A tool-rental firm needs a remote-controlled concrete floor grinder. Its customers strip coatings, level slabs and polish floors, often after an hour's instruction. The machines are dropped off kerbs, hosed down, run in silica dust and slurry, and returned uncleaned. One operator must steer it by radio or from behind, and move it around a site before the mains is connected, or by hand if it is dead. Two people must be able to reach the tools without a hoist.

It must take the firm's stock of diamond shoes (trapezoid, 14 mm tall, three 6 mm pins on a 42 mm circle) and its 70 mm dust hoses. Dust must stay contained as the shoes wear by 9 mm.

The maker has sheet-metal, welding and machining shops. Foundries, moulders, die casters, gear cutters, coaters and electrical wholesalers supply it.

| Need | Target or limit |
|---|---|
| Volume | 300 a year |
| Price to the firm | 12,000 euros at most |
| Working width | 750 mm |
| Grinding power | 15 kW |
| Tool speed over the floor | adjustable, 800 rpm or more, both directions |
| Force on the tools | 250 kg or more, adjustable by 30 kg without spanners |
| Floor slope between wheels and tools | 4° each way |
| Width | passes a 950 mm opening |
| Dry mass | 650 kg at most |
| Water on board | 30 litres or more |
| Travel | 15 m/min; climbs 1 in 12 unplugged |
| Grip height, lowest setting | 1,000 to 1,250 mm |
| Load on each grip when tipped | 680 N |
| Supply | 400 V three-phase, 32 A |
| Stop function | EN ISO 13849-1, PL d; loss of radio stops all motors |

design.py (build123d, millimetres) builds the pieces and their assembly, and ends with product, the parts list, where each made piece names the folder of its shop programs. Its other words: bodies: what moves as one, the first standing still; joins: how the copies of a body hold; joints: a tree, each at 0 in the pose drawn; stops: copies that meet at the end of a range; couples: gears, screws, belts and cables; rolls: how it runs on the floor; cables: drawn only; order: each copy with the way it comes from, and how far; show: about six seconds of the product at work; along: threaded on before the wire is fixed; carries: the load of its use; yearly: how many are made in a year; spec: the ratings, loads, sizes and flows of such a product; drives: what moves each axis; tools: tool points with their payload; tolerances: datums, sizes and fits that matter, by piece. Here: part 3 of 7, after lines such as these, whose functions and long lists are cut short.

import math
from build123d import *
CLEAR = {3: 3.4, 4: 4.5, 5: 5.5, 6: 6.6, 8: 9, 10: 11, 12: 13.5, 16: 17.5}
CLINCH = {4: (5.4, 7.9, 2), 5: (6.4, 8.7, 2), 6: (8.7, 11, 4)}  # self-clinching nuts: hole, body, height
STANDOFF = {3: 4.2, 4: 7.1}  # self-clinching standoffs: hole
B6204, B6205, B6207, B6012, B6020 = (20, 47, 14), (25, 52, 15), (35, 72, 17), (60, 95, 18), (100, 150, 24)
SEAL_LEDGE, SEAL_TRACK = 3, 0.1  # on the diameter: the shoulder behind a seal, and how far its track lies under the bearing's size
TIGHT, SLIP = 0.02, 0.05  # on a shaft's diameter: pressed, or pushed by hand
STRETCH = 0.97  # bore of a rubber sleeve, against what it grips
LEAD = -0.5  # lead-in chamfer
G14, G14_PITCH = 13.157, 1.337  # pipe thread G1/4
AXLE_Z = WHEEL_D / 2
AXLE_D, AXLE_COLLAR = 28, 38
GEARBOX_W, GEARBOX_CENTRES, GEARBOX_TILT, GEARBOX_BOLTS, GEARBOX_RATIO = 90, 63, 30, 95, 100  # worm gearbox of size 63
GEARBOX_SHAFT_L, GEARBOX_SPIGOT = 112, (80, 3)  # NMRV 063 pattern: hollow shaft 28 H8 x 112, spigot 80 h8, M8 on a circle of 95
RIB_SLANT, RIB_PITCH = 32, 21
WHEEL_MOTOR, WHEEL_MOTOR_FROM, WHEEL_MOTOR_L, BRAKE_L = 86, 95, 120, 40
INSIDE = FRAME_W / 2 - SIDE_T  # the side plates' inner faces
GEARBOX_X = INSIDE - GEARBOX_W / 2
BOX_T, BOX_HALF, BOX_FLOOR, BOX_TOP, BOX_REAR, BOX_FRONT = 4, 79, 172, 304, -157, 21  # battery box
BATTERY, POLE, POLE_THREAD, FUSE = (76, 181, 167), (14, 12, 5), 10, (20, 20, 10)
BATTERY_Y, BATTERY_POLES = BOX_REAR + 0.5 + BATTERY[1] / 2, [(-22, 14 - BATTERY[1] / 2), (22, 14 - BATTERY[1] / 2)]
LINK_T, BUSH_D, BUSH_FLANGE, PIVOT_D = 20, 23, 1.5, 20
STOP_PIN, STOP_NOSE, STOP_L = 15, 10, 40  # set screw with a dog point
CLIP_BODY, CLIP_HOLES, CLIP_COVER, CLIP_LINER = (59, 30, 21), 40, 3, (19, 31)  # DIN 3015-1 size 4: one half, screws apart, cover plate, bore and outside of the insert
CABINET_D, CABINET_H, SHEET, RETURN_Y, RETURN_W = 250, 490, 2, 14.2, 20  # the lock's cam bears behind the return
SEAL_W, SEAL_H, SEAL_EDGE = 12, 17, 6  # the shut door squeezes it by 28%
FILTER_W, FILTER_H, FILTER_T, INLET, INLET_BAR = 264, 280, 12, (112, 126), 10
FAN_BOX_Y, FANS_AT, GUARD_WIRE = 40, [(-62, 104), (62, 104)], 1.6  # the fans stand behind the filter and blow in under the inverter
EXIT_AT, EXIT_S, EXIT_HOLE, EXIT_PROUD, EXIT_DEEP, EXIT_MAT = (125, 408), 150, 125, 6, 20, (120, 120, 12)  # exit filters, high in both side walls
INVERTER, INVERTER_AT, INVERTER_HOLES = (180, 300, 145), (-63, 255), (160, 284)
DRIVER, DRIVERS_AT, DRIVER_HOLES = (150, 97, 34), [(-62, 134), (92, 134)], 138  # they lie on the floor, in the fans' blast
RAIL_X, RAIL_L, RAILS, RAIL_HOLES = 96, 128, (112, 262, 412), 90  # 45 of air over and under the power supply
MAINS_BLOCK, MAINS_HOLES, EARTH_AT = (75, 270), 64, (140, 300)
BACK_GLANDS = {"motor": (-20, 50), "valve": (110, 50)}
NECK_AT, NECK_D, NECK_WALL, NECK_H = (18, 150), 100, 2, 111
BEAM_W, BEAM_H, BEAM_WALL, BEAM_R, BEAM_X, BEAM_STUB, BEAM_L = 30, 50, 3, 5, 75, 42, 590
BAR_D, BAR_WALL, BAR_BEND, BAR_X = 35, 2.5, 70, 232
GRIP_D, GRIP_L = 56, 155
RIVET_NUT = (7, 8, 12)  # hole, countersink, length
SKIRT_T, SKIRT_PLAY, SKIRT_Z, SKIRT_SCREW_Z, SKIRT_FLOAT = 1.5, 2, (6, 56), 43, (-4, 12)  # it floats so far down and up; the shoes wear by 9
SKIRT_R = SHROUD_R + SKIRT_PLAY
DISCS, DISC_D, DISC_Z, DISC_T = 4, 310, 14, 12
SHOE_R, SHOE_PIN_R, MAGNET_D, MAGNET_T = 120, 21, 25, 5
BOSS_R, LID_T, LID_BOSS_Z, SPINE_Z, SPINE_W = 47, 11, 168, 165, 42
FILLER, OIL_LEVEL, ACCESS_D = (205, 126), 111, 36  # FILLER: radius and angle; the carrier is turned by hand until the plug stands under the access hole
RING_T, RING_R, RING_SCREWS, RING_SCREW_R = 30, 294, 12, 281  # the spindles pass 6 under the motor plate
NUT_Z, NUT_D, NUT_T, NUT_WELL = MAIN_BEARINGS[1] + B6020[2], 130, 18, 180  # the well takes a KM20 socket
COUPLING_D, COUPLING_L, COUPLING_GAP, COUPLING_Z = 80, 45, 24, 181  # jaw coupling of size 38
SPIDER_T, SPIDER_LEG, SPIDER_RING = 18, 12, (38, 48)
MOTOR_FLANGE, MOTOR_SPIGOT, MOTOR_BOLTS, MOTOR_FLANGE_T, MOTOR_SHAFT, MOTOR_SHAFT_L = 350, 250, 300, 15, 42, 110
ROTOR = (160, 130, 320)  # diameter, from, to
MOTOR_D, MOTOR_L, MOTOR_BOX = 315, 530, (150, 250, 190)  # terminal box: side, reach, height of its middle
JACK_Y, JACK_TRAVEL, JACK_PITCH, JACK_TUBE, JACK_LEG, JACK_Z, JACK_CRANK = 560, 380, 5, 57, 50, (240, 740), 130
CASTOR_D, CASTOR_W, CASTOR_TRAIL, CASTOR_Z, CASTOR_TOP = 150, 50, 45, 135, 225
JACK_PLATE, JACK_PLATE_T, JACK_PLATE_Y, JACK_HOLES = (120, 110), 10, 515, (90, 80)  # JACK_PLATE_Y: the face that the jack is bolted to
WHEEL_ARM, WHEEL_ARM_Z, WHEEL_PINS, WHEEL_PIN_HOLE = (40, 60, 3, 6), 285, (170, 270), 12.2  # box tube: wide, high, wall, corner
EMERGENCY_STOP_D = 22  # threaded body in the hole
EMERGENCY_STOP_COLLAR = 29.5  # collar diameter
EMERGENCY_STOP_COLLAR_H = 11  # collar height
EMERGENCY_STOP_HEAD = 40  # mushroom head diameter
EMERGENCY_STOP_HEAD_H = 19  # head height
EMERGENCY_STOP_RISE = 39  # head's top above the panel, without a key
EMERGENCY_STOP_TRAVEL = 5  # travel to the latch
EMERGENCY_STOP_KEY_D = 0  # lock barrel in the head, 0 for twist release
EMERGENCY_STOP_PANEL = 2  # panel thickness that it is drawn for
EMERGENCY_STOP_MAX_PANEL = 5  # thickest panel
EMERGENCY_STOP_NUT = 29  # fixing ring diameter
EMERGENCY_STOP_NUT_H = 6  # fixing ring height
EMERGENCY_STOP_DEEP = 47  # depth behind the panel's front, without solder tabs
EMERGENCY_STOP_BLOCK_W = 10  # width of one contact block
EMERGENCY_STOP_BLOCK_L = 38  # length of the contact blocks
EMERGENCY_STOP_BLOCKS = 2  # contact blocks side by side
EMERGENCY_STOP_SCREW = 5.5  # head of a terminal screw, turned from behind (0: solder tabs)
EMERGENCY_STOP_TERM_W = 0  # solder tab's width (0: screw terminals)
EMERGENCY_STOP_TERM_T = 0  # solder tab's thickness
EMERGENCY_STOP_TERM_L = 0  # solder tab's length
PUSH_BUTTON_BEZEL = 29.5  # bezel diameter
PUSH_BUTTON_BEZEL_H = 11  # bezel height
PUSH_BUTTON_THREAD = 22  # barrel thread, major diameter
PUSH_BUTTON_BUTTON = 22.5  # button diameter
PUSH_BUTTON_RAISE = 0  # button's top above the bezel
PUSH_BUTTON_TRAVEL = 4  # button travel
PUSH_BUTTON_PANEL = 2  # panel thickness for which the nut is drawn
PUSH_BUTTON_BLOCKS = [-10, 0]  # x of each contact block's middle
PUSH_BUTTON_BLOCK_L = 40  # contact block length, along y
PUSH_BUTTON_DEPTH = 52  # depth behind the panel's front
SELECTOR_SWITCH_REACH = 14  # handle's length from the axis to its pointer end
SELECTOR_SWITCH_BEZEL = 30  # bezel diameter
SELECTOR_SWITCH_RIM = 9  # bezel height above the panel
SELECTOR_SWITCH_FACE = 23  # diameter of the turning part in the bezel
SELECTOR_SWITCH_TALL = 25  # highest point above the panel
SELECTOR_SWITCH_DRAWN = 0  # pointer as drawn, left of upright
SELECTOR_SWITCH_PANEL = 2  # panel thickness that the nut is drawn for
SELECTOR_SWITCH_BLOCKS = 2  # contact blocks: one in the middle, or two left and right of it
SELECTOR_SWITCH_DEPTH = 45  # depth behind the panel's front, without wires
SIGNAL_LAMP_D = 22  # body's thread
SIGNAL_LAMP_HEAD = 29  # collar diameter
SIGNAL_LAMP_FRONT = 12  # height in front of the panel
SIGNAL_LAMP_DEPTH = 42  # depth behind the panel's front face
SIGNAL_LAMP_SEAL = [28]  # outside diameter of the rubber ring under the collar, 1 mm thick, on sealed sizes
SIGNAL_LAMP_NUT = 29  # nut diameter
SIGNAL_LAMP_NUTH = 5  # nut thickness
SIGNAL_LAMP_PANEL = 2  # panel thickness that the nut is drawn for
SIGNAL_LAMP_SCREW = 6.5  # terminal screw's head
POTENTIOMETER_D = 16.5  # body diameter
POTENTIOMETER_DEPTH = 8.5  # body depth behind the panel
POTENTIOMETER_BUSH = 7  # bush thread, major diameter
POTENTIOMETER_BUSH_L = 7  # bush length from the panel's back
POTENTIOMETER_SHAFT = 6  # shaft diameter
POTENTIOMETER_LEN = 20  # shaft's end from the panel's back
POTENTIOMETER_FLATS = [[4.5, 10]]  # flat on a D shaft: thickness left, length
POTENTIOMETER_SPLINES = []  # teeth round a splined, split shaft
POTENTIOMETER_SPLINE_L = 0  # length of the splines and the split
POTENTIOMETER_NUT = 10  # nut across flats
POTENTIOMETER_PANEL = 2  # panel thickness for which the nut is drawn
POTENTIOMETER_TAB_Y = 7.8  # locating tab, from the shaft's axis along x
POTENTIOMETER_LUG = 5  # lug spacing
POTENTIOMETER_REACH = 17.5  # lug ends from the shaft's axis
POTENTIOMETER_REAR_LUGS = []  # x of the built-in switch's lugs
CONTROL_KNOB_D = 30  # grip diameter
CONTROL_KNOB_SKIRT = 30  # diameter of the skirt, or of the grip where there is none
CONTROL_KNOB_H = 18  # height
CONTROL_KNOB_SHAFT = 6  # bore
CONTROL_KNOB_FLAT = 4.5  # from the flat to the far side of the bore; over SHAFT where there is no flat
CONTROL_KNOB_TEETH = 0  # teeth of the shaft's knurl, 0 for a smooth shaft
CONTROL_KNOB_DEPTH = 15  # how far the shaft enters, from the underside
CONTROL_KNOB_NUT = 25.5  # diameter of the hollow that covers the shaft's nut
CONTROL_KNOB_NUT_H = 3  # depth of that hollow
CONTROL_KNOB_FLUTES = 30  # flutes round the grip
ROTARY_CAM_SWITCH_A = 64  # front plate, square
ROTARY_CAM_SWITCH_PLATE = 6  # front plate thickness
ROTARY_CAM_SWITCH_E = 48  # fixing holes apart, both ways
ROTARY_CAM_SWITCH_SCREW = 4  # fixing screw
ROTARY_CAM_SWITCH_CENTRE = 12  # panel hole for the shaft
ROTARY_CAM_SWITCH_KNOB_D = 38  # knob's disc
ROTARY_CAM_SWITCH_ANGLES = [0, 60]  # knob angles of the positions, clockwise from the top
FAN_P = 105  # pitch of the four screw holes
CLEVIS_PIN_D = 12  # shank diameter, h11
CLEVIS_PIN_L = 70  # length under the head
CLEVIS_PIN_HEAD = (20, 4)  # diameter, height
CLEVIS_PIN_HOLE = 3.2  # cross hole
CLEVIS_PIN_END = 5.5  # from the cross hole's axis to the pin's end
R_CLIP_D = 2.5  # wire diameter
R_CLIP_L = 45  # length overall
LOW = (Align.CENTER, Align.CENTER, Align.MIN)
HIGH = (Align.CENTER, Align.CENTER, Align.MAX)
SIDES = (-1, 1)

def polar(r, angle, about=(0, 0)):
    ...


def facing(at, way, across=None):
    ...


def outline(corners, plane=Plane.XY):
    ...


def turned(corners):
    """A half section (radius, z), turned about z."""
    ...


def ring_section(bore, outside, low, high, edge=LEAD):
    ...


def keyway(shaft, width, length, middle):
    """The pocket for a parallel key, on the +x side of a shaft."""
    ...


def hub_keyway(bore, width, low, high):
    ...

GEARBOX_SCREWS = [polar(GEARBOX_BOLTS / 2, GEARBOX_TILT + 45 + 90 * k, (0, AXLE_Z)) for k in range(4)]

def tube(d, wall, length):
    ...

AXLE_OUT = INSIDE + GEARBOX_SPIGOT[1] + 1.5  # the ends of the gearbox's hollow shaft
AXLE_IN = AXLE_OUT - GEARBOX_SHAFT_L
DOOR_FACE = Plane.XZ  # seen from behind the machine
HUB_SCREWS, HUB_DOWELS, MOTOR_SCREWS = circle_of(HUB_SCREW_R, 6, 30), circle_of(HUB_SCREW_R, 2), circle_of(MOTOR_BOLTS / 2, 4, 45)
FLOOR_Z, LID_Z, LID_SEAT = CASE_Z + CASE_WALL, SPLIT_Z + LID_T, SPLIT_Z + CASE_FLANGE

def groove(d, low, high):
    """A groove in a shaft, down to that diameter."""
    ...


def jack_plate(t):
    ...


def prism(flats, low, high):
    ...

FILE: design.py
def make_stop_screw():
    """ISO 4028, M20 x 1.5; z = 0 is where the thread ends and the dog point begins."""
    top = STOP_L - STOP_NOSE
    with BuildPart() as screw:
        add(turned([(0, -STOP_NOSE), (STOP_PIN / 2, -STOP_NOSE, LEAD), (STOP_PIN / 2, 0), (10, 0, -0.9), (10, top, -0.9), (0, top)]))
        add(prism(10, top - 8, top), mode=Mode.SUBTRACT)
    return screw.part


def make_hex_bolt(d, length, flats, height, flange=0):
    with BuildPart() as bolt:
        add(turned([(0, -length), (d / 2, -length, -0.6), (d / 2, 0), *[(flange / 2, 0), (flange / 2, 1.5), (d / 2, 4)] * bool(flange), (0, 4)]))
        add(prism(flats, 0, height))
    return bolt.part


def make_nut(d, flats, height, collar=0):
    with BuildPart() as nut:
        add(prism(flats, 0, height))
        if collar:
            Cylinder(0.45 * flats, height + collar, align=LOW)
        Hole(d / 2)
    return nut.part


def make_washer(bore, outside, t):
    return tube(outside, (outside - bore) / 2, t)


def make_clinch_nut(d):
    hole, body, height = CLINCH[d]
    return turned([(d / 2, -0.9), (hole / 2, -0.9), (hole / 2, 0), (body / 2, 0), (body / 2, height), (d / 2, height)])


def make_rivet_nut():
    """As set: a collar has folded out behind the wall of the handle arm."""
    hole, head, length = RIVET_NUT
    collar = [(hole / 2, -BEAM_WALL), (hole / 2 + 1, -BEAM_WALL), (hole / 2 + 1, -BEAM_WALL - 1.2), (hole / 2, -BEAM_WALL - 1.2)]
    return turned([(2.8, 0), (head / 2, 0), (hole / 2, (hole - head) / 2), *collar, (hole / 2, -length, -0.4), (2.5, -length), (2.5, 5.5 - length), (2.8, 5.5 - length)])


def make_standoff(d, length):
    return make_washer(d, STANDOFF[d], length)


def make_pin(d, length):
    return turned([(0, 0), (d / 2, 0, -0.1 * d), (d / 2, length, -0.1 * d), (0, length)])


def make_stud(d, length, foot=0):
    base = [(foot / 2, 0), (foot / 2, 1), (d / 2, 1)] if foot else [(d / 2, 0)]
    return turned([(0, 0), *base, (d / 2, length, -0.6), (0, length)])


def make_key(shaft, width, length, middle):
    with BuildPart() as key:
        add(keyway(shaft, width, length, middle))
        chamfer(key.edges().group_by(Axis.X)[0] + key.edges().group_by(Axis.X)[-1], 0.3)
    return key.part


def raceway(bearing, play=0):
    """Where the rings part; the row of balls is a ridge on the outer ring."""
    bore, outside, width = bearing
    r, deep = bore / 2 + 0.16 * (outside - bore) + play, 0.05 * (outside - bore)
    return [(r, 0), (r, 0.2 * width), (r - deep, 0.4 * width), (r - deep, 0.6 * width), (r, 0.8 * width), (r, width)]


def make_inner_ring(bearing):
    bore, outside, width = bearing
    return turned([(bore / 2, width, -0.6), (bore / 2, 0, -0.6), *raceway(bearing)])


def make_outer_ring(bearing):
    bore, outside, width = bearing
    return turned([(outside / 2, width, -0.6), (outside / 2, 0, -0.6), *raceway(bearing, 0.05)])


def make_shaft_seal(seal):
    """The open side faces the oil at +z."""
    r, out, w = (seal[0] - SEAL_TRACK - TIGHT) / 2, seal[1] / 2, seal[2]
    return turned([(out, 0, LEAD), (out, w, LEAD), (out - 2, w), (out - 2, 2), (r + 2.2, 2), (r + 2.6, w - 0.5), (r + 1.5, w - 0.5), (r, 0.72 * w), (r + 1.4, 2), (r, 0.6), (r, 0.2), (r + 1.5, 0)])


def make_v_ring():
    """VA-600, stretched on the ring gear; its lip is bent against the track at z = 0."""
    r = RING_R - 1.2
    return turned([(r, 20), (r, 5.7), (r + 14, -0.4), (r + 15.5, 1), (r + 5.5, 7.5), (r + 15.5, 9), (r + 9, 20)])


def make_cord_ring(bore, cord):
    with BuildPart() as ring:
        Torus((bore + cord) / 2, cord / 2)
    return ring.part


def make_circlip(groove_d, t, width, gap):
    """Seated in its groove; the width is negative in a bore."""
    edge, lug = groove_d / 2 + width, groove_d / 2 + 0.8 * width
    with BuildPart() as clip:
        with BuildSketch():
            Circle(max(groove_d / 2, edge))
            Circle(min(groove_d / 2, edge), mode=Mode.SUBTRACT)
            with Locations(*[(side * (gap / 2 + 0.45 * abs(width)), -lug) for side in SIDES]):
                Circle(0.6 * abs(width))
                Circle(0.25 * abs(width), mode=Mode.SUBTRACT)
            Rectangle(gap, groove_d, align=(Align.CENTER, Align.MAX), mode=Mode.SUBTRACT)
        extrude(amount=t)
    return clip.part


def make_bush(length):
    return turned([(PIVOT_D / 2, BUSH_FLANGE - length), (BUSH_D / 2, BUSH_FLANGE - length, LEAD), (BUSH_D / 2, 0), (15, 0), (15, BUSH_FLANGE), (PIVOT_D / 2, BUSH_FLANGE, LEAD)])


def make_lock_nut():
    """KM20; its relieved face bears on the inner ring only."""
    bore, r = B6020[0] / 2, NUT_D / 2
    with BuildPart() as nut:
        add(turned([(bore, 0), (bore + 7.5, 0), (r, 3), (r, NUT_T, -1), (bore, NUT_T)]))
        with PolarLocations(r, 4):
            Box(8, 10, 3 * NUT_T, mode=Mode.SUBTRACT)
    return nut.part


def make_plunger_body(d, pin, thread, flats, height):
    with BuildPart() as body:
        add(turned([(0, -thread), (d / 2, -thread, -0.9), (d / 2, 0), (0, 0)]))
        add(prism(flats, 0, height))
        Hole(pin / 2 + 0.03)
    return body.part


def make_knob_pin(pin, out, height):
    return turned([(0, -out), (pin / 2, -out, -0.8), (pin / 2, height + 0.3), (9.5, height + 0.3), (9.5, height + 12), (15.5, height + 19, 4), (13, height + 29, 4), (0, height + 29)])


def make_ring_pin(pin, out, height):
    with BuildPart() as plunger:
        add(turned([(0, -out), (pin / 2, -out, -1), (pin / 2, height + 0.3), (8, height + 0.3), (8, height + 9, -2), (0, height + 9)]))
        with Locations(Location((0, 0, height + 22), (90, 0, 0))):
            Torus(14.5, 3.5)
    return plunger.part

# ---------------------------------------------------------------- bought units
def make_main_motor():
    """IEC 160 B5, standing on its flange at z = 0; the terminal box faces -y."""
    fins, cowl = 75, MOTOR_L - 140
    with BuildPart() as motor:
        add(turned([(MOTOR_SHAFT / 2 + 0.2, -5), (MOTOR_SPIGOT / 2, -5, -1), (MOTOR_SPIGOT / 2, 0), (MOTOR_FLANGE / 2, 0), (MOTOR_FLANGE / 2, MOTOR_FLANGE_T, 3), (115, MOTOR_FLANGE_T, 6),
                    (115, fins - 15), (130, fins), (130, cowl + 20), (MOTOR_SHAFT / 2 + 0.2, cowl + 20)]))
        with Locations((0, 0, ROTOR[1] - 1)):
            Cylinder(ROTOR[0] / 2 + 0.6, ROTOR[2] - ROTOR[1] + 2, align=LOW, mode=Mode.SUBTRACT)
        with BuildSketch(Plane.XY.offset(fins)):
            with Locations(*[Rot(0, 0, a) * Pos(MOTOR_D / 2 - 16, 0) for a in range(0, 360, 9) if abs(a % 90 - 45) > 9]):
                Rectangle(32, 4)
        extrude(amount=cowl - fins)
        side, reach, middle = MOTOR_BOX
        with BuildSketch(Plane.XZ.offset(100)):
            with Locations((0, middle)):
                RectangleRounded(side, side, 12)
        extrude(amount=reach - 100)
        with Locations((BACK_GLANDS["motor"][0], 40 - reach, middle - side / 2)):
            Cylinder(17, 20, align=HIGH)  # cable gland
        with Locations(*MOTOR_SCREWS):
            Hole(9.25, MOTOR_FLANGE_T + 1)
    return motor.part


def make_motor_cowl():
    low, r = MOTOR_L - 140, MOTOR_D / 2
    with BuildPart() as cowl:
        add(turned([(r - 8, low), (r, low), (r, MOTOR_L, 35), (0, MOTOR_L), (0, MOTOR_L - 2), (r - 2, MOTOR_L - 2, 33), (r - 2, low + 3), (r - 8, low + 3)]))
        with BuildSketch(Plane.XY.offset(MOTOR_L)):
            for radius in range(40, 116, 15):
                Circle(155 - radius)
                Circle(147 - radius, mode=Mode.SUBTRACT)
            with PolarLocations(0, 3):
                Rectangle(MOTOR_D, 10, mode=Mode.SUBTRACT)
        extrude(amount=-3, mode=Mode.SUBTRACT)
    return cowl.part


def make_motor_shaft():
    with BuildPart() as shaft:
        add(turned([(0, -MOTOR_SHAFT_L), (MOTOR_SHAFT / 2, -MOTOR_SHAFT_L, -2), (MOTOR_SHAFT / 2, MOTOR_L - 90), (45, MOTOR_L - 90), (45, MOTOR_L - 40), (0, MOTOR_L - 40)]))
        add(keyway(MOTOR_SHAFT, 12, 90, -MOTOR_SHAFT_L / 2))  # its key
        with Locations((0, 0, ROTOR[1])):
            Cylinder(ROTOR[0] / 2, ROTOR[2] - ROTOR[1], align=LOW)
        with Locations((0, 0, MOTOR_L - 65)), PolarLocations(85, 7):
            Box(90, 4, 50)  # fan
    return shaft.part


def spider_section():
    with BuildSketch() as star:
        Circle(SPIDER_RING[1] / 2)
        with PolarLocations(0, 4, angular_range=180):
            Rectangle(COUPLING_D + 2, SPIDER_LEG)
    return star.sketch


def make_coupling_hub():
    """z = 0 is the middle of the spider; turned over, its four jaws stand between those of the other hub."""
    face, end = -COUPLING_GAP / 2, -COUPLING_GAP / 2 - COUPLING_L
    with BuildPart() as hub:
        add(turned(ring_section(MOTOR_SHAFT, COUPLING_D, end, face, -1)))
        with BuildSketch(Plane.XY.offset(face)):
            with PolarLocations(0, 4):
                Polygon((0, 0), (COUPLING_D, 0), polar(COUPLING_D, 45), align=None)
            Circle(COUPLING_D / 2 - 1, mode=Mode.INTERSECT)
            add(spider_section(), mode=Mode.SUBTRACT)
        extrude(amount=(COUPLING_GAP + SPIDER_T) / 2)
        add(hub_keyway(MOTOR_SHAFT, 12, end, face), mode=Mode.SUBTRACT)
    return hub.part


def make_coupling_spider():
    """Its legs are a little thicker than the gaps between the jaws."""
    with BuildPart() as spider:
        with BuildSketch():
            Circle(SPIDER_RING[1] / 2)
            with PolarLocations(0, 4, angular_range=180):
                Rectangle(COUPLING_D - 4, SPIDER_LEG + 0.2)
            Circle(SPIDER_RING[0] / 2, mode=Mode.SUBTRACT)
        extrude(amount=SPIDER_T / 2, both=True)
        with PolarLocations(0.4 * COUPLING_D, 8):
            Cylinder(2.5, COUPLING_GAP)  # spacing nubs
    return spider.part


def make_filler_plug():
    """Its valve opens at 0.05 bar; the dipstick ends just over the case's floor."""
    tip, mark = FLOOR_Z + 3 - LID_BOSS_Z - SEAL_RING, OIL_LEVEL - LID_BOSS_Z - SEAL_RING
    with BuildPart() as plug:
        add(turned([(0, tip), (2.5, tip, -1), (2.5, -12), (8, -12, -1), (8, 0), (7, 0), (7, 10), (9.5, 10), (9.5, 17, 2), (0, 17)]))
        add(prism(22, 0, 7))
        add(groove(4, mark - 0.5, mark + 0.5), mode=Mode.SUBTRACT)
    return plug.part


def make_access_plug():
    r = ACCESS_D / 2 / STRETCH
    return turned([(0, 0), (r - 3, 0), (r - 3, -12), (r, -12, -1.5), (r, 0), (r + 4, 0), (r + 4, 3, 2), (0, 3)])


JACK_SCREW, JACK_BRACKET = 22, 5  # Tr 22 x 5, which locks itself


def make_jack_tube():
    low, high = JACK_Z
    with BuildPart() as jack:
        Cylinder(JACK_TUBE / 2, high - low, align=LOW)
        with Locations(facing((0, JACK_PLATE_Y - JACK_Y, WHEEL_ARM_Z - low), (0, 1, 0), (1, 0, 0))):
            add(jack_plate(JACK_BRACKET))
            Box(JACK_TUBE - 12, JACK_HOLES[1], JACK_Y - JACK_PLATE_Y, align=LOW)
        Cylinder(JACK_LEG / 2 + 0.15, high - low - 6, align=LOW, mode=Mode.SUBTRACT)
        Hole(7.05)
    return jack.part


def make_jack_crank():
    """Lead screw, thrust collars and crank; z = 0 is the top of the tube."""
    tip = -JACK_TRAVEL - 60
    with BuildPart() as crank:
        add(turned([(0, tip), (JACK_SCREW / 2, tip), (JACK_SCREW / 2, -12), (17, -12), (17, -6.05), (7, -6.05), (7, 0.05), (15, 0.05), (15, 24, 3), (0, 24)]))
        with Locations((0, -JACK_CRANK / 2, 16)):
            Box(20, JACK_CRANK + 20, 8)
        with Locations((0, -JACK_CRANK, 20)):
            add(turned([(0, 0), (10, 0), (14, 70, 8), (0, 70)]))
    return crank.part


def make_jack_leg():
    """With the screw's nut in its upper end, and the castor's king pin under it."""
    top, low, wall = JACK_Z[1] - 12.5, CASTOR_TOP, JACK_LEG / 2 - 2.5
    return turned([(0, low - 12), (16, low - 12), (16, low - 6.1), (10, low - 6.1), (10, low + 0.1), (32, low + 0.1), (32, low + 10), (JACK_LEG / 2, low + 10), (JACK_LEG / 2, top, -1),
                   (JACK_SCREW / 2 + 0.1, top), (JACK_SCREW / 2 + 0.1, top - 35), (wall, top - 35), (wall, low + 10), (0, low + 10)])


def make_castor_fork():
    cheek = [(-32, CASTOR_TOP), (32, CASTOR_TOP), (18 - CASTOR_TRAIL, CASTOR_Z - 18, 14), (-20 - CASTOR_TRAIL, CASTOR_Z - 18, 14)]
    with BuildPart() as fork:
        extrude(outline(cheek, Plane.YZ), CASTOR_W / 2 + 7, both=True)
        with Locations((0, 0, CASTOR_TOP - 6)):
            Box(CASTOR_W + 6, 4 * CASTOR_TRAIL, CASTOR_D, align=HIGH, mode=Mode.SUBTRACT)
            Hole(10.05, 7)
        with Locations((0, -CASTOR_TRAIL, CASTOR_Z)):
            Cylinder(10, CASTOR_W + 20, rotation=(0, 90, 0))
    return fork.part


def make_castor_wheel():
    r, half = CASTOR_D / 2, CASTOR_W / 2
    side = [(10.05, half + 2.9), (22, half + 2.9), (24, 6), (r - 20, 6), (r - 18, half), (r, half, 6)]
    return turned(side + [(x, -z, *rest) for x, z, *rest in side[::-1]])


def make_clevis_pin():
    r, (head, high) = CLEVIS_PIN_D / 2, CLEVIS_PIN_HEAD
    with BuildPart() as pin:
        add(turned([(0, -CLEVIS_PIN_L), (r, -CLEVIS_PIN_L, -1.5), (r, 0), (head / 2, 0), (head / 2, high, -1.6), (0, high)]))
        with Locations(facing((0, 0, CLEVIS_PIN_END - CLEVIS_PIN_L), (1, 0, 0))):
            Hole(CLEVIS_PIN_HOLE / 2)
    return pin.part


def make_r_clip():
    grip, loop, bend, y = (CLEVIS_PIN_D + R_CLIP_D) / 2, 2.4 * R_CLIP_D, 2 * R_CLIP_D, 3.2 * R_CLIP_D
    x = math.sqrt((grip + bend) ** 2 - y**2)  # the bends before and behind the pin have their centres at (-x, y) and (x, y)
    back = -x - math.sqrt((bend + loop) ** 2 - (y - loop) ** 2)
    f, g, tip = loop / (loop + bend), grip / (grip + bend), R_CLIP_L + back - loop - R_CLIP_D / 2
    with BuildPart() as clip:
        with BuildLine() as wire:
            leg = Line((tip, 0), (back, 0))
            for end in ((back - f * (x + back), loop + f * (y - loop)), (-g * x, g * y), (g * x, g * y), (x + 0.77 * bend, y - 0.64 * bend)):
                leg = TangentArc(leg @ 1, end, tangent=leg % 1)
        with BuildSketch(Plane((tip, 0, 0), z_dir=(-1, 0, 0))):
            Circle(R_CLIP_D / 2)
        sweep(path=wire.line)
    return clip.part


def clamp_slab(t):
    with BuildPart() as slab:
        with BuildSketch():
            RectangleRounded(*CLIP_BODY[:2], 3)
            with GridLocations(CLIP_HOLES, 0, 2, 1):
                Circle(CLEAR[6] / 2, mode=Mode.SUBTRACT)
        extrude(amount=t)
    return slab.part


def make_clamp_half():
    """z = 0 is the cable's axis."""
    with BuildPart() as half:
        add(clamp_slab(CLIP_BODY[2]))
        Cylinder(CLIP_LINER[1] / 2, CLIP_BODY[1], rotation=(90, 0, 0), mode=Mode.SUBTRACT)
    return half.part


def make_clamp_liner():
    """Its bore is a millimetre under the cable's size, and the halves squeeze it."""
    bore, outside = CLIP_LINER
    return make_washer(bore, outside / STRETCH, CLIP_BODY[1])


WORM = Rot(0, 0, GEARBOX_TILT) * facing((0, GEARBOX_CENTRES, 0), (1, 0, 0), (0, 1, 0))  # the worm's axis, in the side view about the axle


def make_gearbox_case(side):
    """Drawn in the side view; its tapped face looks to that side, and its cooling ribs rise toward the machine's middle."""
    with BuildPart() as ribs:
        with BuildSketch():
            with Locations(Rot(0, 0, GEARBOX_TILT) * Pos(0, 21)):
                RectangleRounded(160, 174, 55)
            with Locations((-35, 0)):
                Rectangle(200, 300, align=(Align.MIN, Align.CENTER), mode=Mode.SUBTRACT)
        extrude(amount=GEARBOX_W / 2 - 3, both=True)
        with Locations(*[Rot(side * RIB_SLANT, 0, 0) * Pos(0, RIB_PITCH * k, 0) for k in range(-5, 7)]):
            Box(300, RIB_PITCH - 6, 300, mode=Mode.SUBTRACT)
    with BuildPart() as case:
        with BuildSketch():
            with Locations(Rot(0, 0, GEARBOX_TILT) * Pos(0, 21)):
                RectangleRounded(140, 154, 45)
        extrude(amount=GEARBOX_W / 2, both=True)
        add(ribs.part)
        for d, end in ((GEARBOX_SPIGOT[0], GEARBOX_W / 2 + GEARBOX_SPIGOT[1]), (52, AXLE_IN + 1.5 - GEARBOX_X)):  # spigot, and the neck of the inner seal
            with Locations((0, 0, side * end / 2)):
                Cylinder(d / 2, abs(end))
        with Locations(WORM):
            Cylinder(33, WHEEL_MOTOR_FROM, align=LOW)
            with Locations((0, 0, WHEEL_MOTOR_FROM)):
                Box(WHEEL_MOTOR, WHEEL_MOTOR, 10, align=HIGH)
                Cylinder(13, WHEEL_MOTOR_FROM + 45, align=HIGH, mode=Mode.SUBTRACT)
        Cylinder(53, 36, mode=Mode.SUBTRACT)
        Hole(22.55)
        with Locations(*[(y, z - AXLE_Z, side * GEARBOX_W / 2) for y, z in GEARBOX_SCREWS]):
            Hole(4, 16)
    return case.part


def make_worm_wheel():
    near, far = GEARBOX_X - 17.9, GEARBOX_X + 17.9
    with BuildPart() as wheel:
        add(turned([(AXLE_D / 2, AXLE_IN, LEAD), (22.5, AXLE_IN), (22.5, near), (50, near), (50, far), (22.5, far), (22.5, AXLE_OUT), (AXLE_D / 2, AXLE_OUT, LEAD)]))
        add(hub_keyway(AXLE_D, 8, AXLE_IN, AXLE_OUT), mode=Mode.SUBTRACT)
    return wheel.part


MOTOR_END = WHEEL_MOTOR_FROM + WHEEL_MOTOR_L
MOTOR_LEAD = 130  # where the cable enters, along the worm's axis


def make_worm_and_rotor():
    start, end = WHEEL_MOTOR_FROM + 15, MOTOR_END - 20
    return turned([(0, -44.9), (12.9, -44.9), (12.9, start), (24, start), (24, end), (7, end), (7, MOTOR_END + 20), (30, MOTOR_END + 20), (30, MOTOR_END + 26), (0, MOTOR_END + 26)])


def make_wheel_motor():
    start, end = WHEEL_MOTOR_FROM + 14, MOTOR_END - 19
    with BuildPart() as motor:
        with BuildSketch(Plane.XY.offset(WHEEL_MOTOR_FROM)):
            RectangleRounded(WHEEL_MOTOR, WHEEL_MOTOR, 12)
        extrude(amount=WHEEL_MOTOR_L)
        with Locations(facing((WHEEL_MOTOR / 2, 0, MOTOR_LEAD), (1, 0, 0))):
            Cylinder(10, 10, align=LOW)  # cable entry
        add(turned([(0, WHEEL_MOTOR_FROM), (13, WHEEL_MOTOR_FROM), (13, start), (24.5, start), (24.5, end), (7.05, end), (7.05, MOTOR_END), (0, MOTOR_END)]), mode=Mode.SUBTRACT)
    return motor.part


def make_wheel_brake():
    z = MOTOR_END
    return turned([(7.5, z), (40, z), (40, z + BRAKE_L, 4), (0, z + BRAKE_L), (0, z + 26.2), (31, z + 26.2), (31, z + 19.8), (7.5, z + 19.8)])


def make_shoe():
    """A trapezoid diamond shoe with two round segments; it hangs under z = 0, and x points outward."""
    with BuildPart() as shoe:
        extrude(outline([(-28, -25, 4), (29, -36, 4), (29, 36, 4), (-28, 25, 4)]), -5)
        with Locations((8, -17, 0), (8, 17, 0)):
            Cylinder(13, DISC_Z, align=HIGH)
        with PolarLocations(SHOE_PIN_R, 3):
            Cylinder(3, 6, align=LOW)
    return shoe.part


def make_magnet():
    return turned([(2.1, 2.4), (4.5, 0), (MAGNET_D / 2, 0), (MAGNET_D / 2, MAGNET_T), (2.1, MAGNET_T)])


def make_skirt_lip():
    """Its slot is narrower than the sheet that it grips."""
    inner, outer, low = SKIRT_R + 0.4, SKIRT_R + SKIRT_T - 0.4, SKIRT_Z[0]
    return turned([(inner, low), (inner, low + 9), (inner - 2, low + 9), (inner - 2, 0), (outer + 2, 0), (outer + 2, low + 9), (outer, low + 9), (outer, low)])


def make_grip():
    r, bore = GRIP_D / 2, STRETCH * BAR_D / 2
    return turned([(0, 0), (bore, 0), (bore, -GRIP_L), (r - 1, -GRIP_L, 6), (r, -GRIP_L / 2), (r + 2, 10, 16), (0, 10)])


def make_filler_cap():
    bore = STRETCH * NECK_D / 2
    return turned([(1.5, 0), (bore, 0), (bore, -28, -1.5), (NECK_D / 2 + 4, -28), (NECK_D / 2 + 4, 4, 6), (1.5, 4)])


def make_solenoid_valve():
    """Its G1/4 inlet points to -z, the hose barb to +z and the coil to +x."""
    with BuildPart() as valve:
        add(turned([(0, -8), (G14 / 2, -8, -0.8), (G14 / 2, 0), (0, 0)]))
        Box(24, 24, 30, align=LOW)
        Cylinder(4.3, 52, align=LOW)
        with Locations((12, 0, 15)):
            Box(38, 28, 28, align=(Align.MIN, Align.CENTER, Align.CENTER))
        Hole(2.5)
    return valve.part


def make_battery():
    with BuildPart() as battery:
        Box(*BATTERY, align=LOW)
        fillet(battery.edges(), BOX_T)
        with Locations(*[(*p, BATTERY[2] + POLE[2]) for p in BATTERY_POLES]):
            Box(*POLE, align=HIGH)  # terminals, tapped M5
            Hole(2.5, POLE_THREAD)
    return battery.part


def make_battery_fuse():
    """It insulates its screw from the lug on top. A rubber cap covers each pole."""
    with BuildPart() as fuse:
        Box(*FUSE, align=LOW)
        fillet(fuse.edges().filter_by(Axis.Z), 3)
        Hole(CLEAR[5] / 2)
    return fuse.part


def make_inverter():
    wide, high, deep = INVERTER
    with BuildPart() as inverter:
        Box(wide, high, 3, align=LOW)
        Box(wide, high - 40, deep, align=LOW)
        with Locations((0, 0, 0)), GridLocations(12, 0, 14, 1):
            with Locations((0, 0, 8)):
                Box(7, high, 55, align=LOW, mode=Mode.SUBTRACT)  # air ways of its heat sink
        with Locations((0, 70, deep)):
            Box(72, 100, 4, mode=Mode.SUBTRACT)  # keypad
        with GridLocations(*INVERTER_HOLES, 2, 2):
            Hole(CLEAR[5] / 2, 4)
    return inverter.part


def make_wheel_driver():
    long, wide, high = DRIVER
    with BuildPart() as driver:
        Box(long, wide, 3, align=LOW)
        Box(long - 26, wide, high - 12, align=LOW)
        Box(long - 50, 12, high, align=LOW)  # plug-in terminals
        with GridLocations(DRIVER_HOLES, 0, 2, 1):
            Hole(CLEAR[4] / 2, 4)
    return driver.part


def make_rail():
    """TH35 x 7.5 to IEC 60715."""
    hat = [(-17.5, 7.5), (-12.5, 7.5), (-12.5, 1), (12.5, 1), (12.5, 7.5), (17.5, 7.5), (17.5, 6.5), (13.5, 6.5), (13.5, 0), (-13.5, 0), (-13.5, 6.5), (-17.5, 6.5)]
    with BuildPart() as rail:
        extrude(outline(hat, Plane.YZ), RAIL_L / 2, both=True)
        with GridLocations(RAIL_HOLES, 0, 2, 1):
            Hole(CLEAR[4] / 2)
    return rail.part


def make_rail_unit(wide, high, deep, nose):
    """A unit that clips on the rail, with a stepped front; its wires enter from above and below."""
    half = [(17.5, 7.5), (17.5, 6.5), (16.8, 6.5), (17.5, 4), (high / 2, 4), (high / 2, deep - nose), (23, deep - nose), (23, deep)]
    with BuildPart() as unit:
        extrude(outline(half + [(-y, z) for y, z in half[::-1]], Plane.YZ), wide / 2, both=True)
    return unit.part


def make_mains_block():
    with BuildPart() as block:
        Box(MAINS_HOLES + 12, 44, 4, align=LOW)
        Box(MAINS_HOLES - 12, 44, 42, align=LOW)
        with GridLocations(MAINS_HOLES, 0, 2, 1):
            Hole(CLEAR[4] / 2, 5)
        with Locations((0, 0, 42)), GridLocations(12, 24, 4, 2):
            Hole(3.5, 8)
    return block.part


def make_fan_guard():
    """Rings and spokes of round wire, drawn flat."""
    with BuildPart() as guard:
        with BuildSketch():
            for radius in range(58, 8, -8):
                Circle(radius + GUARD_WIRE / 2)
                Circle(radius - GUARD_WIRE / 2, mode=Mode.SUBTRACT)
            with PolarLocations(0, 2, 45, 180):
                Rectangle(FAN_P * math.sqrt(2), 2 * GUARD_WIRE)
            with GridLocations(FAN_P, FAN_P, 2, 2):
                Circle(5)
                Circle(2.9, mode=Mode.SUBTRACT)
        extrude(amount=GUARD_WIRE)
    return guard.part


def make_exit_filter():
    """A louvred frame that snaps into the wall, with a grid behind its mat."""
    body = EXIT_HOLE - 0.4
    with BuildPart() as frame:
        with BuildSketch():
            RectangleRounded(EXIT_S, EXIT_S, 6)
        extrude(amount=EXIT_PROUD, taper=15)
        with BuildSketch():
            RectangleRounded(body, body, 2)
        extrude(amount=-EXIT_DEEP)
        for side in SIDES:
            barb = [(side * body / 2, -SHEET), (side * (EXIT_HOLE / 2 + 0.6), -SHEET), (side * body / 2, -SHEET - 4)]
            extrude(outline(barb, Plane.XZ), 15, both=True)
        with Locations((0, 0, 2 - EXIT_DEEP)):
            Box(*EXIT_MAT, align=LOW, mode=Mode.SUBTRACT)
            Box(EXIT_MAT[0] - 6, EXIT_MAT[1] - 6, EXIT_DEEP - 2, align=LOW, mode=Mode.SUBTRACT)
            with GridLocations(58, 58, 2, 2):
                Box(54, 54, 2, align=HIGH, mode=Mode.SUBTRACT)
        for k in range(9):  # louvres, which slope down and out
            y = 12 * k - 49
            extrude(outline([(y, 0), (y + 9, 0), (y + 3, EXIT_PROUD), (y - 6, EXIT_PROUD)], Plane.YZ), EXIT_MAT[0] / 2 - 4, both=True, mode=Mode.SUBTRACT)
    return frame.part


def make_exit_mat():
    with BuildPart() as mat:
        with Locations((0, 0, 2 - EXIT_DEEP)):
            Box(*EXIT_MAT, align=LOW)
    return mat.part


def make_aerial():
    return turned([(0, -10), (6, -10, LEAD), (6, 0), (11, 0), (11, 12, 3), (5, 18), (4, 72, 3), (0, 72)])


def make_transmitter():
    with BuildPart() as transmitter:
        with BuildSketch():
            RectangleRounded(140, 86, 14)
        extrude(amount=24)
        fillet(transmitter.edges().group_by(Axis.Z)[-1], 4)
        for place, radius, height in (((-48, 16), 9, 32), ((-20, 16), 9, 32), ((-10, -18), 13, 36), ((38, 6), 19, 29), ((38, 6), 7, 42)):  # two speeds, stop button, joystick
            with Locations(place):
                Cylinder(radius, height, align=LOW)
    return transmitter.part


def make_door_seal():
    with BuildPart() as seal:
        with BuildSketch(DOOR_FACE.offset(-SHEET)):
            with Locations((0, CABINET_H / 2)):
                RectangleRounded(2 * (INSIDE - SEAL_EDGE), CABINET_H - 2 * SEAL_EDGE, SEAL_W)
                RectangleRounded(2 * (INSIDE - SEAL_EDGE - SEAL_W), CABINET_H - 2 * (SEAL_EDGE + SEAL_W), 4, mode=Mode.SUBTRACT)
        extrude(amount=-SEAL_H)
    return seal.part


def make_filter_mat():
    """Thicker than its room, so that door and holder pinch it."""
    with BuildPart() as mat:
        with Locations((0, 0, FILTER_T / 2)):
            Box(FILTER_W - 8, FILTER_H, FILTER_T + 2)
    return mat.part


def make_emergency_stop_body():
    with BuildPart() as body:
        Cylinder(EMERGENCY_STOP_COLLAR / 2, EMERGENCY_STOP_COLLAR_H, align=(Align.CENTER, Align.CENTER, Align.MIN))
        fillet(body.edges().group_by(Axis.Z)[-1], 1.2)
        Cylinder(EMERGENCY_STOP_D / 2, EMERGENCY_STOP_MAX_PANEL + EMERGENCY_STOP_NUT_H + 2, rotation=(180, 0, 0), align=(Align.CENTER, Align.CENTER, Align.MIN))
        with Locations((0, 0, EMERGENCY_STOP_COLLAR_H)):
            Cylinder(0.41 * EMERGENCY_STOP_D + 0.15, 2 * EMERGENCY_STOP_TRAVEL + 2, mode=Mode.SUBTRACT)  # the head's stem slides here
    return body.part


def make_emergency_stop_head():
    with BuildPart() as head:
        with Locations((0, 0, EMERGENCY_STOP_RISE - EMERGENCY_STOP_HEAD_H / 2)):
            Cylinder(EMERGENCY_STOP_HEAD / 2, EMERGENCY_STOP_HEAD_H)
        fillet(head.edges().group_by(Axis.Z)[-1], 0.5 * EMERGENCY_STOP_HEAD_H)
        fillet(head.edges().group_by(Axis.Z)[0], 1.5)
        with Locations((0, 0, EMERGENCY_STOP_COLLAR_H - 0.8)):
            Cylinder(0.41 * EMERGENCY_STOP_D, EMERGENCY_STOP_RISE - EMERGENCY_STOP_COLLAR_H - 2, align=(Align.CENTER, Align.CENTER, Align.MIN))
        if EMERGENCY_STOP_KEY_D:
            with Locations((0, 0, EMERGENCY_STOP_RISE - 1)):
                Cylinder(EMERGENCY_STOP_KEY_D / 2, 5, align=(Align.CENTER, Align.CENTER, Align.MIN))
            with Locations((0, 0, EMERGENCY_STOP_RISE + 4)):
                Box(2, 0.55 * EMERGENCY_STOP_KEY_D, 6, mode=Mode.SUBTRACT)  # keyway
        else:
            with BuildSketch(Plane.XY.offset(EMERGENCY_STOP_RISE)):  # arrows that show the way to turn
                for a in (0, 120, 240):
                    SlotArc(CenterArc((0, 0), 0.19 * EMERGENCY_STOP_HEAD, a, 60), 0.035 * EMERGENCY_STOP_HEAD)
                    with Locations(Location((0.19 * EMERGENCY_STOP_HEAD * math.cos(math.radians(a)), 0.19 * EMERGENCY_STOP_HEAD * math.sin(math.radians(a)), 0), (0, 0, a + 30))):
                        RegularPolygon(0.07 * EMERGENCY_STOP_HEAD, 3)
            extrude(amount=-0.7, mode=Mode.SUBTRACT)
    return head.part


def make_emergency_stop_nut():
    with BuildPart() as nut:
        with Locations((0, 0, -EMERGENCY_STOP_PANEL - EMERGENCY_STOP_NUT_H / 2)):
            Cylinder(EMERGENCY_STOP_NUT / 2, EMERGENCY_STOP_NUT_H)
            with PolarLocations(EMERGENCY_STOP_NUT / 2, 12):
                Cylinder(0.05 * EMERGENCY_STOP_NUT, EMERGENCY_STOP_NUT_H, mode=Mode.SUBTRACT)
            Cylinder(EMERGENCY_STOP_D / 2, EMERGENCY_STOP_NUT_H, mode=Mode.SUBTRACT)
    return nut.part


def make_emergency_stop_contacts():
    top = -EMERGENCY_STOP_MAX_PANEL - EMERGENCY_STOP_NUT_H - 2
    with BuildPart() as contacts:
        with Locations((0, 0, top - 3)):
            Box(EMERGENCY_STOP_COLLAR, EMERGENCY_STOP_COLLAR, 6)  # coupling on the body's end
        fillet(contacts.edges().filter_by(Axis.Z), 2)
        with Locations((0, 0, (top - 6 - EMERGENCY_STOP_DEEP) / 2)):
            with GridLocations(EMERGENCY_STOP_BLOCK_W, 0, EMERGENCY_STOP_BLOCKS, 1):
                Box(EMERGENCY_STOP_BLOCK_W - 0.3, EMERGENCY_STOP_BLOCK_L, EMERGENCY_STOP_DEEP + top - 6)
        if EMERGENCY_STOP_SCREW:
            with GridLocations(EMERGENCY_STOP_BLOCK_W, EMERGENCY_STOP_BLOCK_L, EMERGENCY_STOP_BLOCKS, 2):
                with Locations((0, 0, 8 - EMERGENCY_STOP_DEEP)):
                    Box(4.5, 12, 4.5, mode=Mode.SUBTRACT)  # the wire goes in at the block's end
            with GridLocations(EMERGENCY_STOP_BLOCK_W, EMERGENCY_STOP_BLOCK_L - 10, EMERGENCY_STOP_BLOCKS, 2):
                with Locations((0, 0, -EMERGENCY_STOP_DEEP)):
                    Cylinder(EMERGENCY_STOP_SCREW / 2 + 0.5, 6, mode=Mode.SUBTRACT)
                with Locations((0, 0, 2.2 - EMERGENCY_STOP_DEEP)):
                    Cylinder(EMERGENCY_STOP_SCREW / 2, 2.4)  # terminal screw, sunk
                with Locations((0, 0, 1 - EMERGENCY_STOP_DEEP)):
                    Box(EMERGENCY_STOP_SCREW, 1, 1.6, mode=Mode.SUBTRACT)
        else:
            with Locations((0, 0, -EMERGENCY_STOP_DEEP - EMERGENCY_STOP_TERM_L / 2)):
                with GridLocations(EMERGENCY_STOP_BLOCK_W, EMERGENCY_STOP_BLOCK_L - 1.6 * EMERGENCY_STOP_TERM_W, EMERGENCY_STOP_BLOCKS, 2):
                    Box(EMERGENCY_STOP_TERM_W, EMERGENCY_STOP_TERM_T, EMERGENCY_STOP_TERM_L)
    return contacts.part


def make_push_button_barrel():
    with BuildPart() as barrel:
        with Locations((0, 0, PUSH_BUTTON_BEZEL_H / 2)):
            Cylinder(PUSH_BUTTON_BEZEL / 2, PUSH_BUTTON_BEZEL_H)
        chamfer(barrel.edges().sort_by(Axis.Z)[-1], 2.2)
        with Locations((0, 0, -9)):
            Cylinder(PUSH_BUTTON_THREAD / 2, 18)
        with Locations((0, 0, 1)):
            Cylinder(PUSH_BUTTON_BUTTON / 2 + 0.15, 20, align=(Align.CENTER, Align.CENTER, Align.MIN), mode=Mode.SUBTRACT)
        with Locations((0, PUSH_BUTTON_THREAD / 2, -0.8)):
            Box(3, 2.4, 1.6)  # key for the notch in the panel
    return barrel.part


def make_push_button_button():
    with BuildPart() as button:
        with Locations((0, 0, 1.2 + PUSH_BUTTON_TRAVEL)):
            Cylinder(PUSH_BUTTON_BUTTON / 2, PUSH_BUTTON_BEZEL_H + PUSH_BUTTON_RAISE - 1.2 - PUSH_BUTTON_TRAVEL, align=(Align.CENTER, Align.CENTER, Align.MIN))
        fillet(button.edges().sort_by(Axis.Z)[-1], 0.8)
    return button.part


def make_push_button_nut():
    with BuildPart() as nut:
        with BuildSketch(Plane.XY.offset(-PUSH_BUTTON_PANEL)):
            Circle(14)
            with PolarLocations(14, 12):
                Circle(1, mode=Mode.SUBTRACT)  # grips for the ring spanner
            Circle(PUSH_BUTTON_THREAD / 2 + 0.05, mode=Mode.SUBTRACT)
        extrude(amount=-5)
    return nut.part


def make_push_button_blocks():
    with BuildPart() as blocks:
        with BuildSketch(Plane.XY.offset(-14)):
            RectangleRounded(30, PUSH_BUTTON_BLOCK_L, 2)  # collar that clips on the barrel
        extrude(amount=-10)
        with Locations((0, 0, -14)):
            Cylinder(PUSH_BUTTON_THREAD / 2 + 0.05, 8, mode=Mode.SUBTRACT)
        with Locations(*[(x, 0, -12 - PUSH_BUTTON_DEPTH / 2) for x in PUSH_BUTTON_BLOCKS]):
            Box(9.6, PUSH_BUTTON_BLOCK_L - 2, PUSH_BUTTON_DEPTH - 24)
        with Locations(*[(x, s * (PUSH_BUTTON_BLOCK_L / 2 - 6), -PUSH_BUTTON_DEPTH) for x in PUSH_BUTTON_BLOCKS for s in (-1, 1)]):
            Cylinder(3.3, 8, mode=Mode.SUBTRACT)  # terminal screws
        with Locations(*[(x, s * (PUSH_BUTTON_BLOCK_L / 2 - 6), -PUSH_BUTTON_DEPTH + 3) for x in PUSH_BUTTON_BLOCKS for s in (-1, 1)]):
            Cylinder(2.8, 2.4)
            Box(6, 0.8, 1.2, align=(Align.CENTER, Align.CENTER, Align.MAX), mode=Mode.SUBTRACT)
    return blocks.part


def make_selector_switch_head():
    with BuildPart() as head:
        with Locations((0, 0, SELECTOR_SWITCH_RIM / 2)):
            Cylinder(SELECTOR_SWITCH_BEZEL / 2, SELECTOR_SWITCH_RIM)
        chamfer(head.edges().group_by(Axis.Z)[-1], 1.5)
        with Locations((0, 0, -8)):
            Cylinder(11, 16)  # M22 barrel through the panel
        with Locations((0, 11.5, -0.4 * SELECTOR_SWITCH_PANEL)):
            Box(3, 2.4, 0.8 * SELECTOR_SWITCH_PANEL)  # lug that sits in the hole's notch
        with Locations((0, 0, SELECTOR_SWITCH_RIM / 2 + 1)):
            Cylinder(SELECTOR_SWITCH_FACE / 2 + 0.15, SELECTOR_SWITCH_RIM - 2, mode=Mode.SUBTRACT)  # pocket for the turning part
        with Locations((0, 0, -9)):
            Cylinder(8, 14, mode=Mode.SUBTRACT)
    return head.part


def make_selector_switch_nut():
    with BuildPart() as nut:
        with Locations((0, 0, -SELECTOR_SWITCH_PANEL - 2.5)):
            Cylinder(14.3, 5)
            Cylinder(11, 5, mode=Mode.SUBTRACT)
            with PolarLocations(14.6, 12):
                Cylinder(1.2, 5, mode=Mode.SUBTRACT)  # grips for the ring spanner
    return nut.part


def make_selector_switch_handle():
    with BuildPart() as handle:
        with Locations((0, 0, SELECTOR_SWITCH_RIM / 2 + 1.25)):
            Cylinder(SELECTOR_SWITCH_FACE / 2, SELECTOR_SWITCH_RIM - 1.5)
        with BuildSketch(Plane.XY.offset(SELECTOR_SWITCH_RIM + 0.3)):
            with Locations((0, (SELECTOR_SWITCH_REACH - 13) / 2)):
                RectangleRounded(8, SELECTOR_SWITCH_REACH + 13, 3.5)
        extrude(amount=SELECTOR_SWITCH_TALL - SELECTOR_SWITCH_RIM - 0.3, taper=3)
        fillet(handle.edges().group_by(Axis.Z)[-1], 0.8)
        with Locations((0, SELECTOR_SWITCH_REACH / 2 + 1, SELECTOR_SWITCH_TALL)):
            Box(1.6, SELECTOR_SWITCH_REACH - 5, 1, mode=Mode.SUBTRACT)  # white pointer line
    return handle.part.rotate(Axis.Z, SELECTOR_SWITCH_DRAWN)


def make_selector_switch_contacts(blocks=SELECTOR_SWITCH_BLOCKS):
    deep, apart = SELECTOR_SWITCH_DEPTH - 20, 20 / (blocks - 1)
    with BuildPart() as block:
        with Locations((0, 0, -16)):
            Box(30, 34, 8)  # carrier, pushed onto the barrel
        with Locations((0, 0, -14)):
            Cylinder(11, 4, mode=Mode.SUBTRACT)
        with Locations((0, 0, -20 - deep / 2)):
            with GridLocations(apart, 1, blocks, 1):  # three places, 10 apart; of two blocks the middle stays free
                Box(9.8, 40, deep)
        with Locations((0, 0, -SELECTOR_SWITCH_DEPTH)):
            with GridLocations(apart, 30, blocks, 2):
                Cylinder(3.3, 8, mode=Mode.SUBTRACT)
        with Locations((0, 0, -SELECTOR_SWITCH_DEPTH + 3)):
            with GridLocations(apart, 30, blocks, 2):
                Cylinder(2.9, 2)  # terminal screws
                with Locations((0, 0, -1)):
                    Box(5, 0.8, 1.2, mode=Mode.SUBTRACT)
        with Locations((0, 0, -SELECTOR_SWITCH_DEPTH + 8)):
            with GridLocations(apart, 40, blocks, 2):
                Box(5, 8, 4, mode=Mode.SUBTRACT)  # wire entries
    return block.part


def make_signal_lamp_body():
    with BuildPart() as body:
        Cylinder(SIGNAL_LAMP_HEAD / 2, 0.25 * SIGNAL_LAMP_FRONT, align=(Align.CENTER, Align.CENTER, Align.MIN))
        Cylinder(SIGNAL_LAMP_D / 2, SIGNAL_LAMP_DEPTH, align=(Align.CENTER, Align.CENTER, Align.MAX))
        for ring in SIGNAL_LAMP_SEAL:  # the rubber ring, drawn with the body
            with BuildSketch():
                Circle(SIGNAL_LAMP_HEAD / 2 + 1)
                Circle(ring / 2, mode=Mode.SUBTRACT)
            extrude(amount=1, mode=Mode.SUBTRACT)
        with Locations((-SIGNAL_LAMP_D / 2 - 1, 0, -SIGNAL_LAMP_DEPTH), (SIGNAL_LAMP_D / 2 + 1, 0, -SIGNAL_LAMP_DEPTH)):  # a bay for each terminal, with a wall between
            Box(SIGNAL_LAMP_D, 0.62 * SIGNAL_LAMP_D, 9, align=(Align.CENTER, Align.CENTER, Align.MIN), mode=Mode.SUBTRACT)
        with Locations(*[(side * (SIGNAL_LAMP_D / 4 + 0.5), 0, 9 - SIGNAL_LAMP_DEPTH) for side in SIDES]):
            Cylinder(SIGNAL_LAMP_SCREW / 2, 4, align=HIGH)  # terminal screws
    return body.part


def make_signal_lamp_lens():
    with BuildPart() as lens:
        with Locations((0, 0, 0.25 * SIGNAL_LAMP_FRONT)):
            Cylinder(SIGNAL_LAMP_HEAD / 2 - 1, 0.75 * SIGNAL_LAMP_FRONT, align=(Align.CENTER, Align.CENTER, Align.MIN))
        fillet(lens.edges().group_by(Axis.Z)[-1], 0.3 * SIGNAL_LAMP_FRONT)
    return lens.part

def make_signal_lamp_nut():
    with BuildPart() as nut:
        with Locations((0, 0, -SIGNAL_LAMP_PANEL)):
            Cylinder(SIGNAL_LAMP_NUT / 2, SIGNAL_LAMP_NUTH, align=(Align.CENTER, Align.CENTER, Align.MAX))
            Cylinder(SIGNAL_LAMP_D / 2 + 0.05, SIGNAL_LAMP_NUTH, align=(Align.CENTER, Align.CENTER, Align.MAX), mode=Mode.SUBTRACT)
        with Locations((0, 0, -SIGNAL_LAMP_PANEL - SIGNAL_LAMP_NUTH / 2)):
            with PolarLocations(SIGNAL_LAMP_NUT / 2 + 0.5, 12):  # finger grips
                Cylinder(1.5, SIGNAL_LAMP_NUTH, mode=Mode.SUBTRACT)
    return nut.part


def make_potentiometer_body():
    with BuildPart() as body:
        with Locations((0, 0, -POTENTIOMETER_DEPTH / 2)):
            Cylinder(POTENTIOMETER_D / 2, POTENTIOMETER_DEPTH)
        fillet(body.edges().sort_by(Axis.Z)[0], 0.8)
        with Locations((0, -POTENTIOMETER_REACH / 2 + 2.5, -2.6)):  # the track's board, with the lugs riveted on
            Box(3 * POTENTIOMETER_LUG - 1, POTENTIOMETER_REACH - 5, 1.4)
        with Locations(*[(x, -POTENTIOMETER_REACH / 2, -3.55) for x in (-POTENTIOMETER_LUG, 0, POTENTIOMETER_LUG)]):
            Box(2.2, POTENTIOMETER_REACH, 0.5)
        with Locations(*[(x, 1 - POTENTIOMETER_REACH, -3.55) for x in (-POTENTIOMETER_LUG, 0, POTENTIOMETER_LUG)]):
            Cylinder(0.6, 1, mode=Mode.SUBTRACT)
        for x in POTENTIOMETER_REAR_LUGS:  # lugs of the built-in switch
            with Locations((x, 0, -POTENTIOMETER_DEPTH - 2.5)):
                Box(2.2, 0.5, 5)
        with Locations((0, 0, POTENTIOMETER_BUSH_L / 2)):
            Cylinder(POTENTIOMETER_BUSH / 2, POTENTIOMETER_BUSH_L)
        chamfer(body.edges().sort_by(Axis.Z)[-1], 0.3)
        with Locations((POTENTIOMETER_TAB_Y, 0, 0.5)):
            Box(0.9, 2.4, 2)  # bent from the front plate
        with Locations((0, 0, -1.5)):
            Cylinder(POTENTIOMETER_SHAFT / 2 + 0.06, POTENTIOMETER_BUSH_L + 2, align=(Align.CENTER, Align.CENTER, Align.MIN), mode=Mode.SUBTRACT)
    return body.part


def make_potentiometer_shaft():
    with BuildPart() as shaft:
        with Locations((0, 0, POTENTIOMETER_LEN / 2 - 0.7)):
            Cylinder(POTENTIOMETER_SHAFT / 2, POTENTIOMETER_LEN + 1.4)
        chamfer(shaft.edges().sort_by(Axis.Z)[-1], 0.5)
        for thick, length in POTENTIOMETER_FLATS:
            with Locations((0, thick - POTENTIOMETER_SHAFT / 2 + 5, POTENTIOMETER_LEN - length / 2)):
                Box(10, 10, length, mode=Mode.SUBTRACT)
        for teeth in POTENTIOMETER_SPLINES:
            with Locations((0, 0, POTENTIOMETER_LEN - POTENTIOMETER_SPLINE_L / 2)):
                Box(1, 10, POTENTIOMETER_SPLINE_L, mode=Mode.SUBTRACT)  # the split lets the knob spring on
                with PolarLocations(POTENTIOMETER_SHAFT / 2, teeth, start_angle=180 / teeth):
                    Box(0.5, 0.4, POTENTIOMETER_SPLINE_L, mode=Mode.SUBTRACT)
    return shaft.part


def make_potentiometer_nut():
    with BuildPart() as nut:
        with BuildSketch(Plane.XY.offset(POTENTIOMETER_PANEL)):
            Circle(POTENTIOMETER_NUT / 2 + 0.8)  # washer
        extrude(amount=0.5)
        with BuildSketch(Plane.XY.offset(POTENTIOMETER_PANEL + 0.5)):
            RegularPolygon(POTENTIOMETER_NUT / 2, 6, major_radius=False)
        extrude(amount=2)
        with Locations((0, 0, POTENTIOMETER_PANEL)):
            Cylinder(POTENTIOMETER_BUSH / 2 + 0.03, 10, mode=Mode.SUBTRACT)
    return nut.part


def make_control_knob_knob():
    low = Align.CENTER, Align.CENTER, Align.MIN
    with BuildPart() as knob:
        Cylinder(CONTROL_KNOB_SKIRT / 2, 1.5, align=low)
        with Locations((0, 0, 1.5)):
            Cone(CONTROL_KNOB_SKIRT / 2, CONTROL_KNOB_D / 2, 1.5, align=low) if CONTROL_KNOB_SKIRT > CONTROL_KNOB_D else Cylinder(CONTROL_KNOB_D / 2, 1.5, align=low)
        with BuildSketch(Plane.XY.offset(3)):
            Circle(CONTROL_KNOB_D / 2)
            with PolarLocations(CONTROL_KNOB_D / 2 + 0.25, CONTROL_KNOB_FLUTES, 180 / CONTROL_KNOB_FLUTES):
                Circle(0.055 * CONTROL_KNOB_D + 0.1, mode=Mode.SUBTRACT)
        extrude(amount=CONTROL_KNOB_H - 4)
        with Locations((0, 0, CONTROL_KNOB_H - 1)):
            Cone(CONTROL_KNOB_D / 2, CONTROL_KNOB_D / 2 - 0.8, 1, align=low)
        Cylinder(CONTROL_KNOB_NUT / 2, CONTROL_KNOB_NUT_H, align=low, mode=Mode.SUBTRACT)
        if CONTROL_KNOB_NUT > 11:  # larger knobs are hollow round the hub
            with BuildSketch():
                Circle(CONTROL_KNOB_NUT / 2)
                Circle(4.75, mode=Mode.SUBTRACT)
            extrude(amount=CONTROL_KNOB_H - 2.5, mode=Mode.SUBTRACT)
        with BuildSketch():
            Circle(CONTROL_KNOB_SHAFT / 2)
            with Locations((0, CONTROL_KNOB_FLAT)):
                Rectangle(CONTROL_KNOB_SHAFT, CONTROL_KNOB_SHAFT, mode=Mode.SUBTRACT)  # the shaft's flat
            for k in range(CONTROL_KNOB_TEETH):
                with PolarLocations(CONTROL_KNOB_SHAFT / 2, 1, 20 * k):
                    Rectangle(0.4, 0.4, rotation=45)
        extrude(amount=CONTROL_KNOB_DEPTH, mode=Mode.SUBTRACT)
        with Locations((0, 0.25 * CONTROL_KNOB_D, CONTROL_KNOB_H - 0.4)):
            Box(1.2, 0.3 * CONTROL_KNOB_D, 0.4, align=low, mode=Mode.SUBTRACT)  # room for the mark
    return knob.part


def make_rotary_cam_switch_plate():
    with BuildPart() as plate:
        with Locations((0, 0, ROTARY_CAM_SWITCH_PLATE / 2)):
            Box(ROTARY_CAM_SWITCH_A, ROTARY_CAM_SWITCH_A, ROTARY_CAM_SWITCH_PLATE)
        fillet(plate.edges().filter_by(Axis.Z), 3)
        fillet(plate.edges().group_by(Axis.Z)[-1], 1)
        with Locations((0, 0, ROTARY_CAM_SWITCH_PLATE)):
            Cylinder(ROTARY_CAM_SWITCH_KNOB_D / 2 + 0.5, 3, mode=Mode.SUBTRACT)  # the knob's seat
            for a in ROTARY_CAM_SWITCH_ANGLES:  # a mark for each position
                with Locations(Location((0, 0, 0), (0, 0, -a))):
                    with Locations((0, ROTARY_CAM_SWITCH_KNOB_D / 2 + 2.8, 0)):
                        Box(1, 3, 0.8, mode=Mode.SUBTRACT)
        Cylinder(ROTARY_CAM_SWITCH_CENTRE / 2 - 1, 4 * ROTARY_CAM_SWITCH_PLATE, mode=Mode.SUBTRACT)
        with GridLocations(ROTARY_CAM_SWITCH_E, ROTARY_CAM_SWITCH_E, 2, 2):
            Cylinder(ROTARY_CAM_SWITCH_SCREW / 2 + 0.1, 4 * ROTARY_CAM_SWITCH_PLATE, mode=Mode.SUBTRACT)
            with Locations((0, 0, ROTARY_CAM_SWITCH_PLATE)):
                Cylinder(ROTARY_CAM_SWITCH_SCREW + 0.1, 5, mode=Mode.SUBTRACT)
    return plate.part
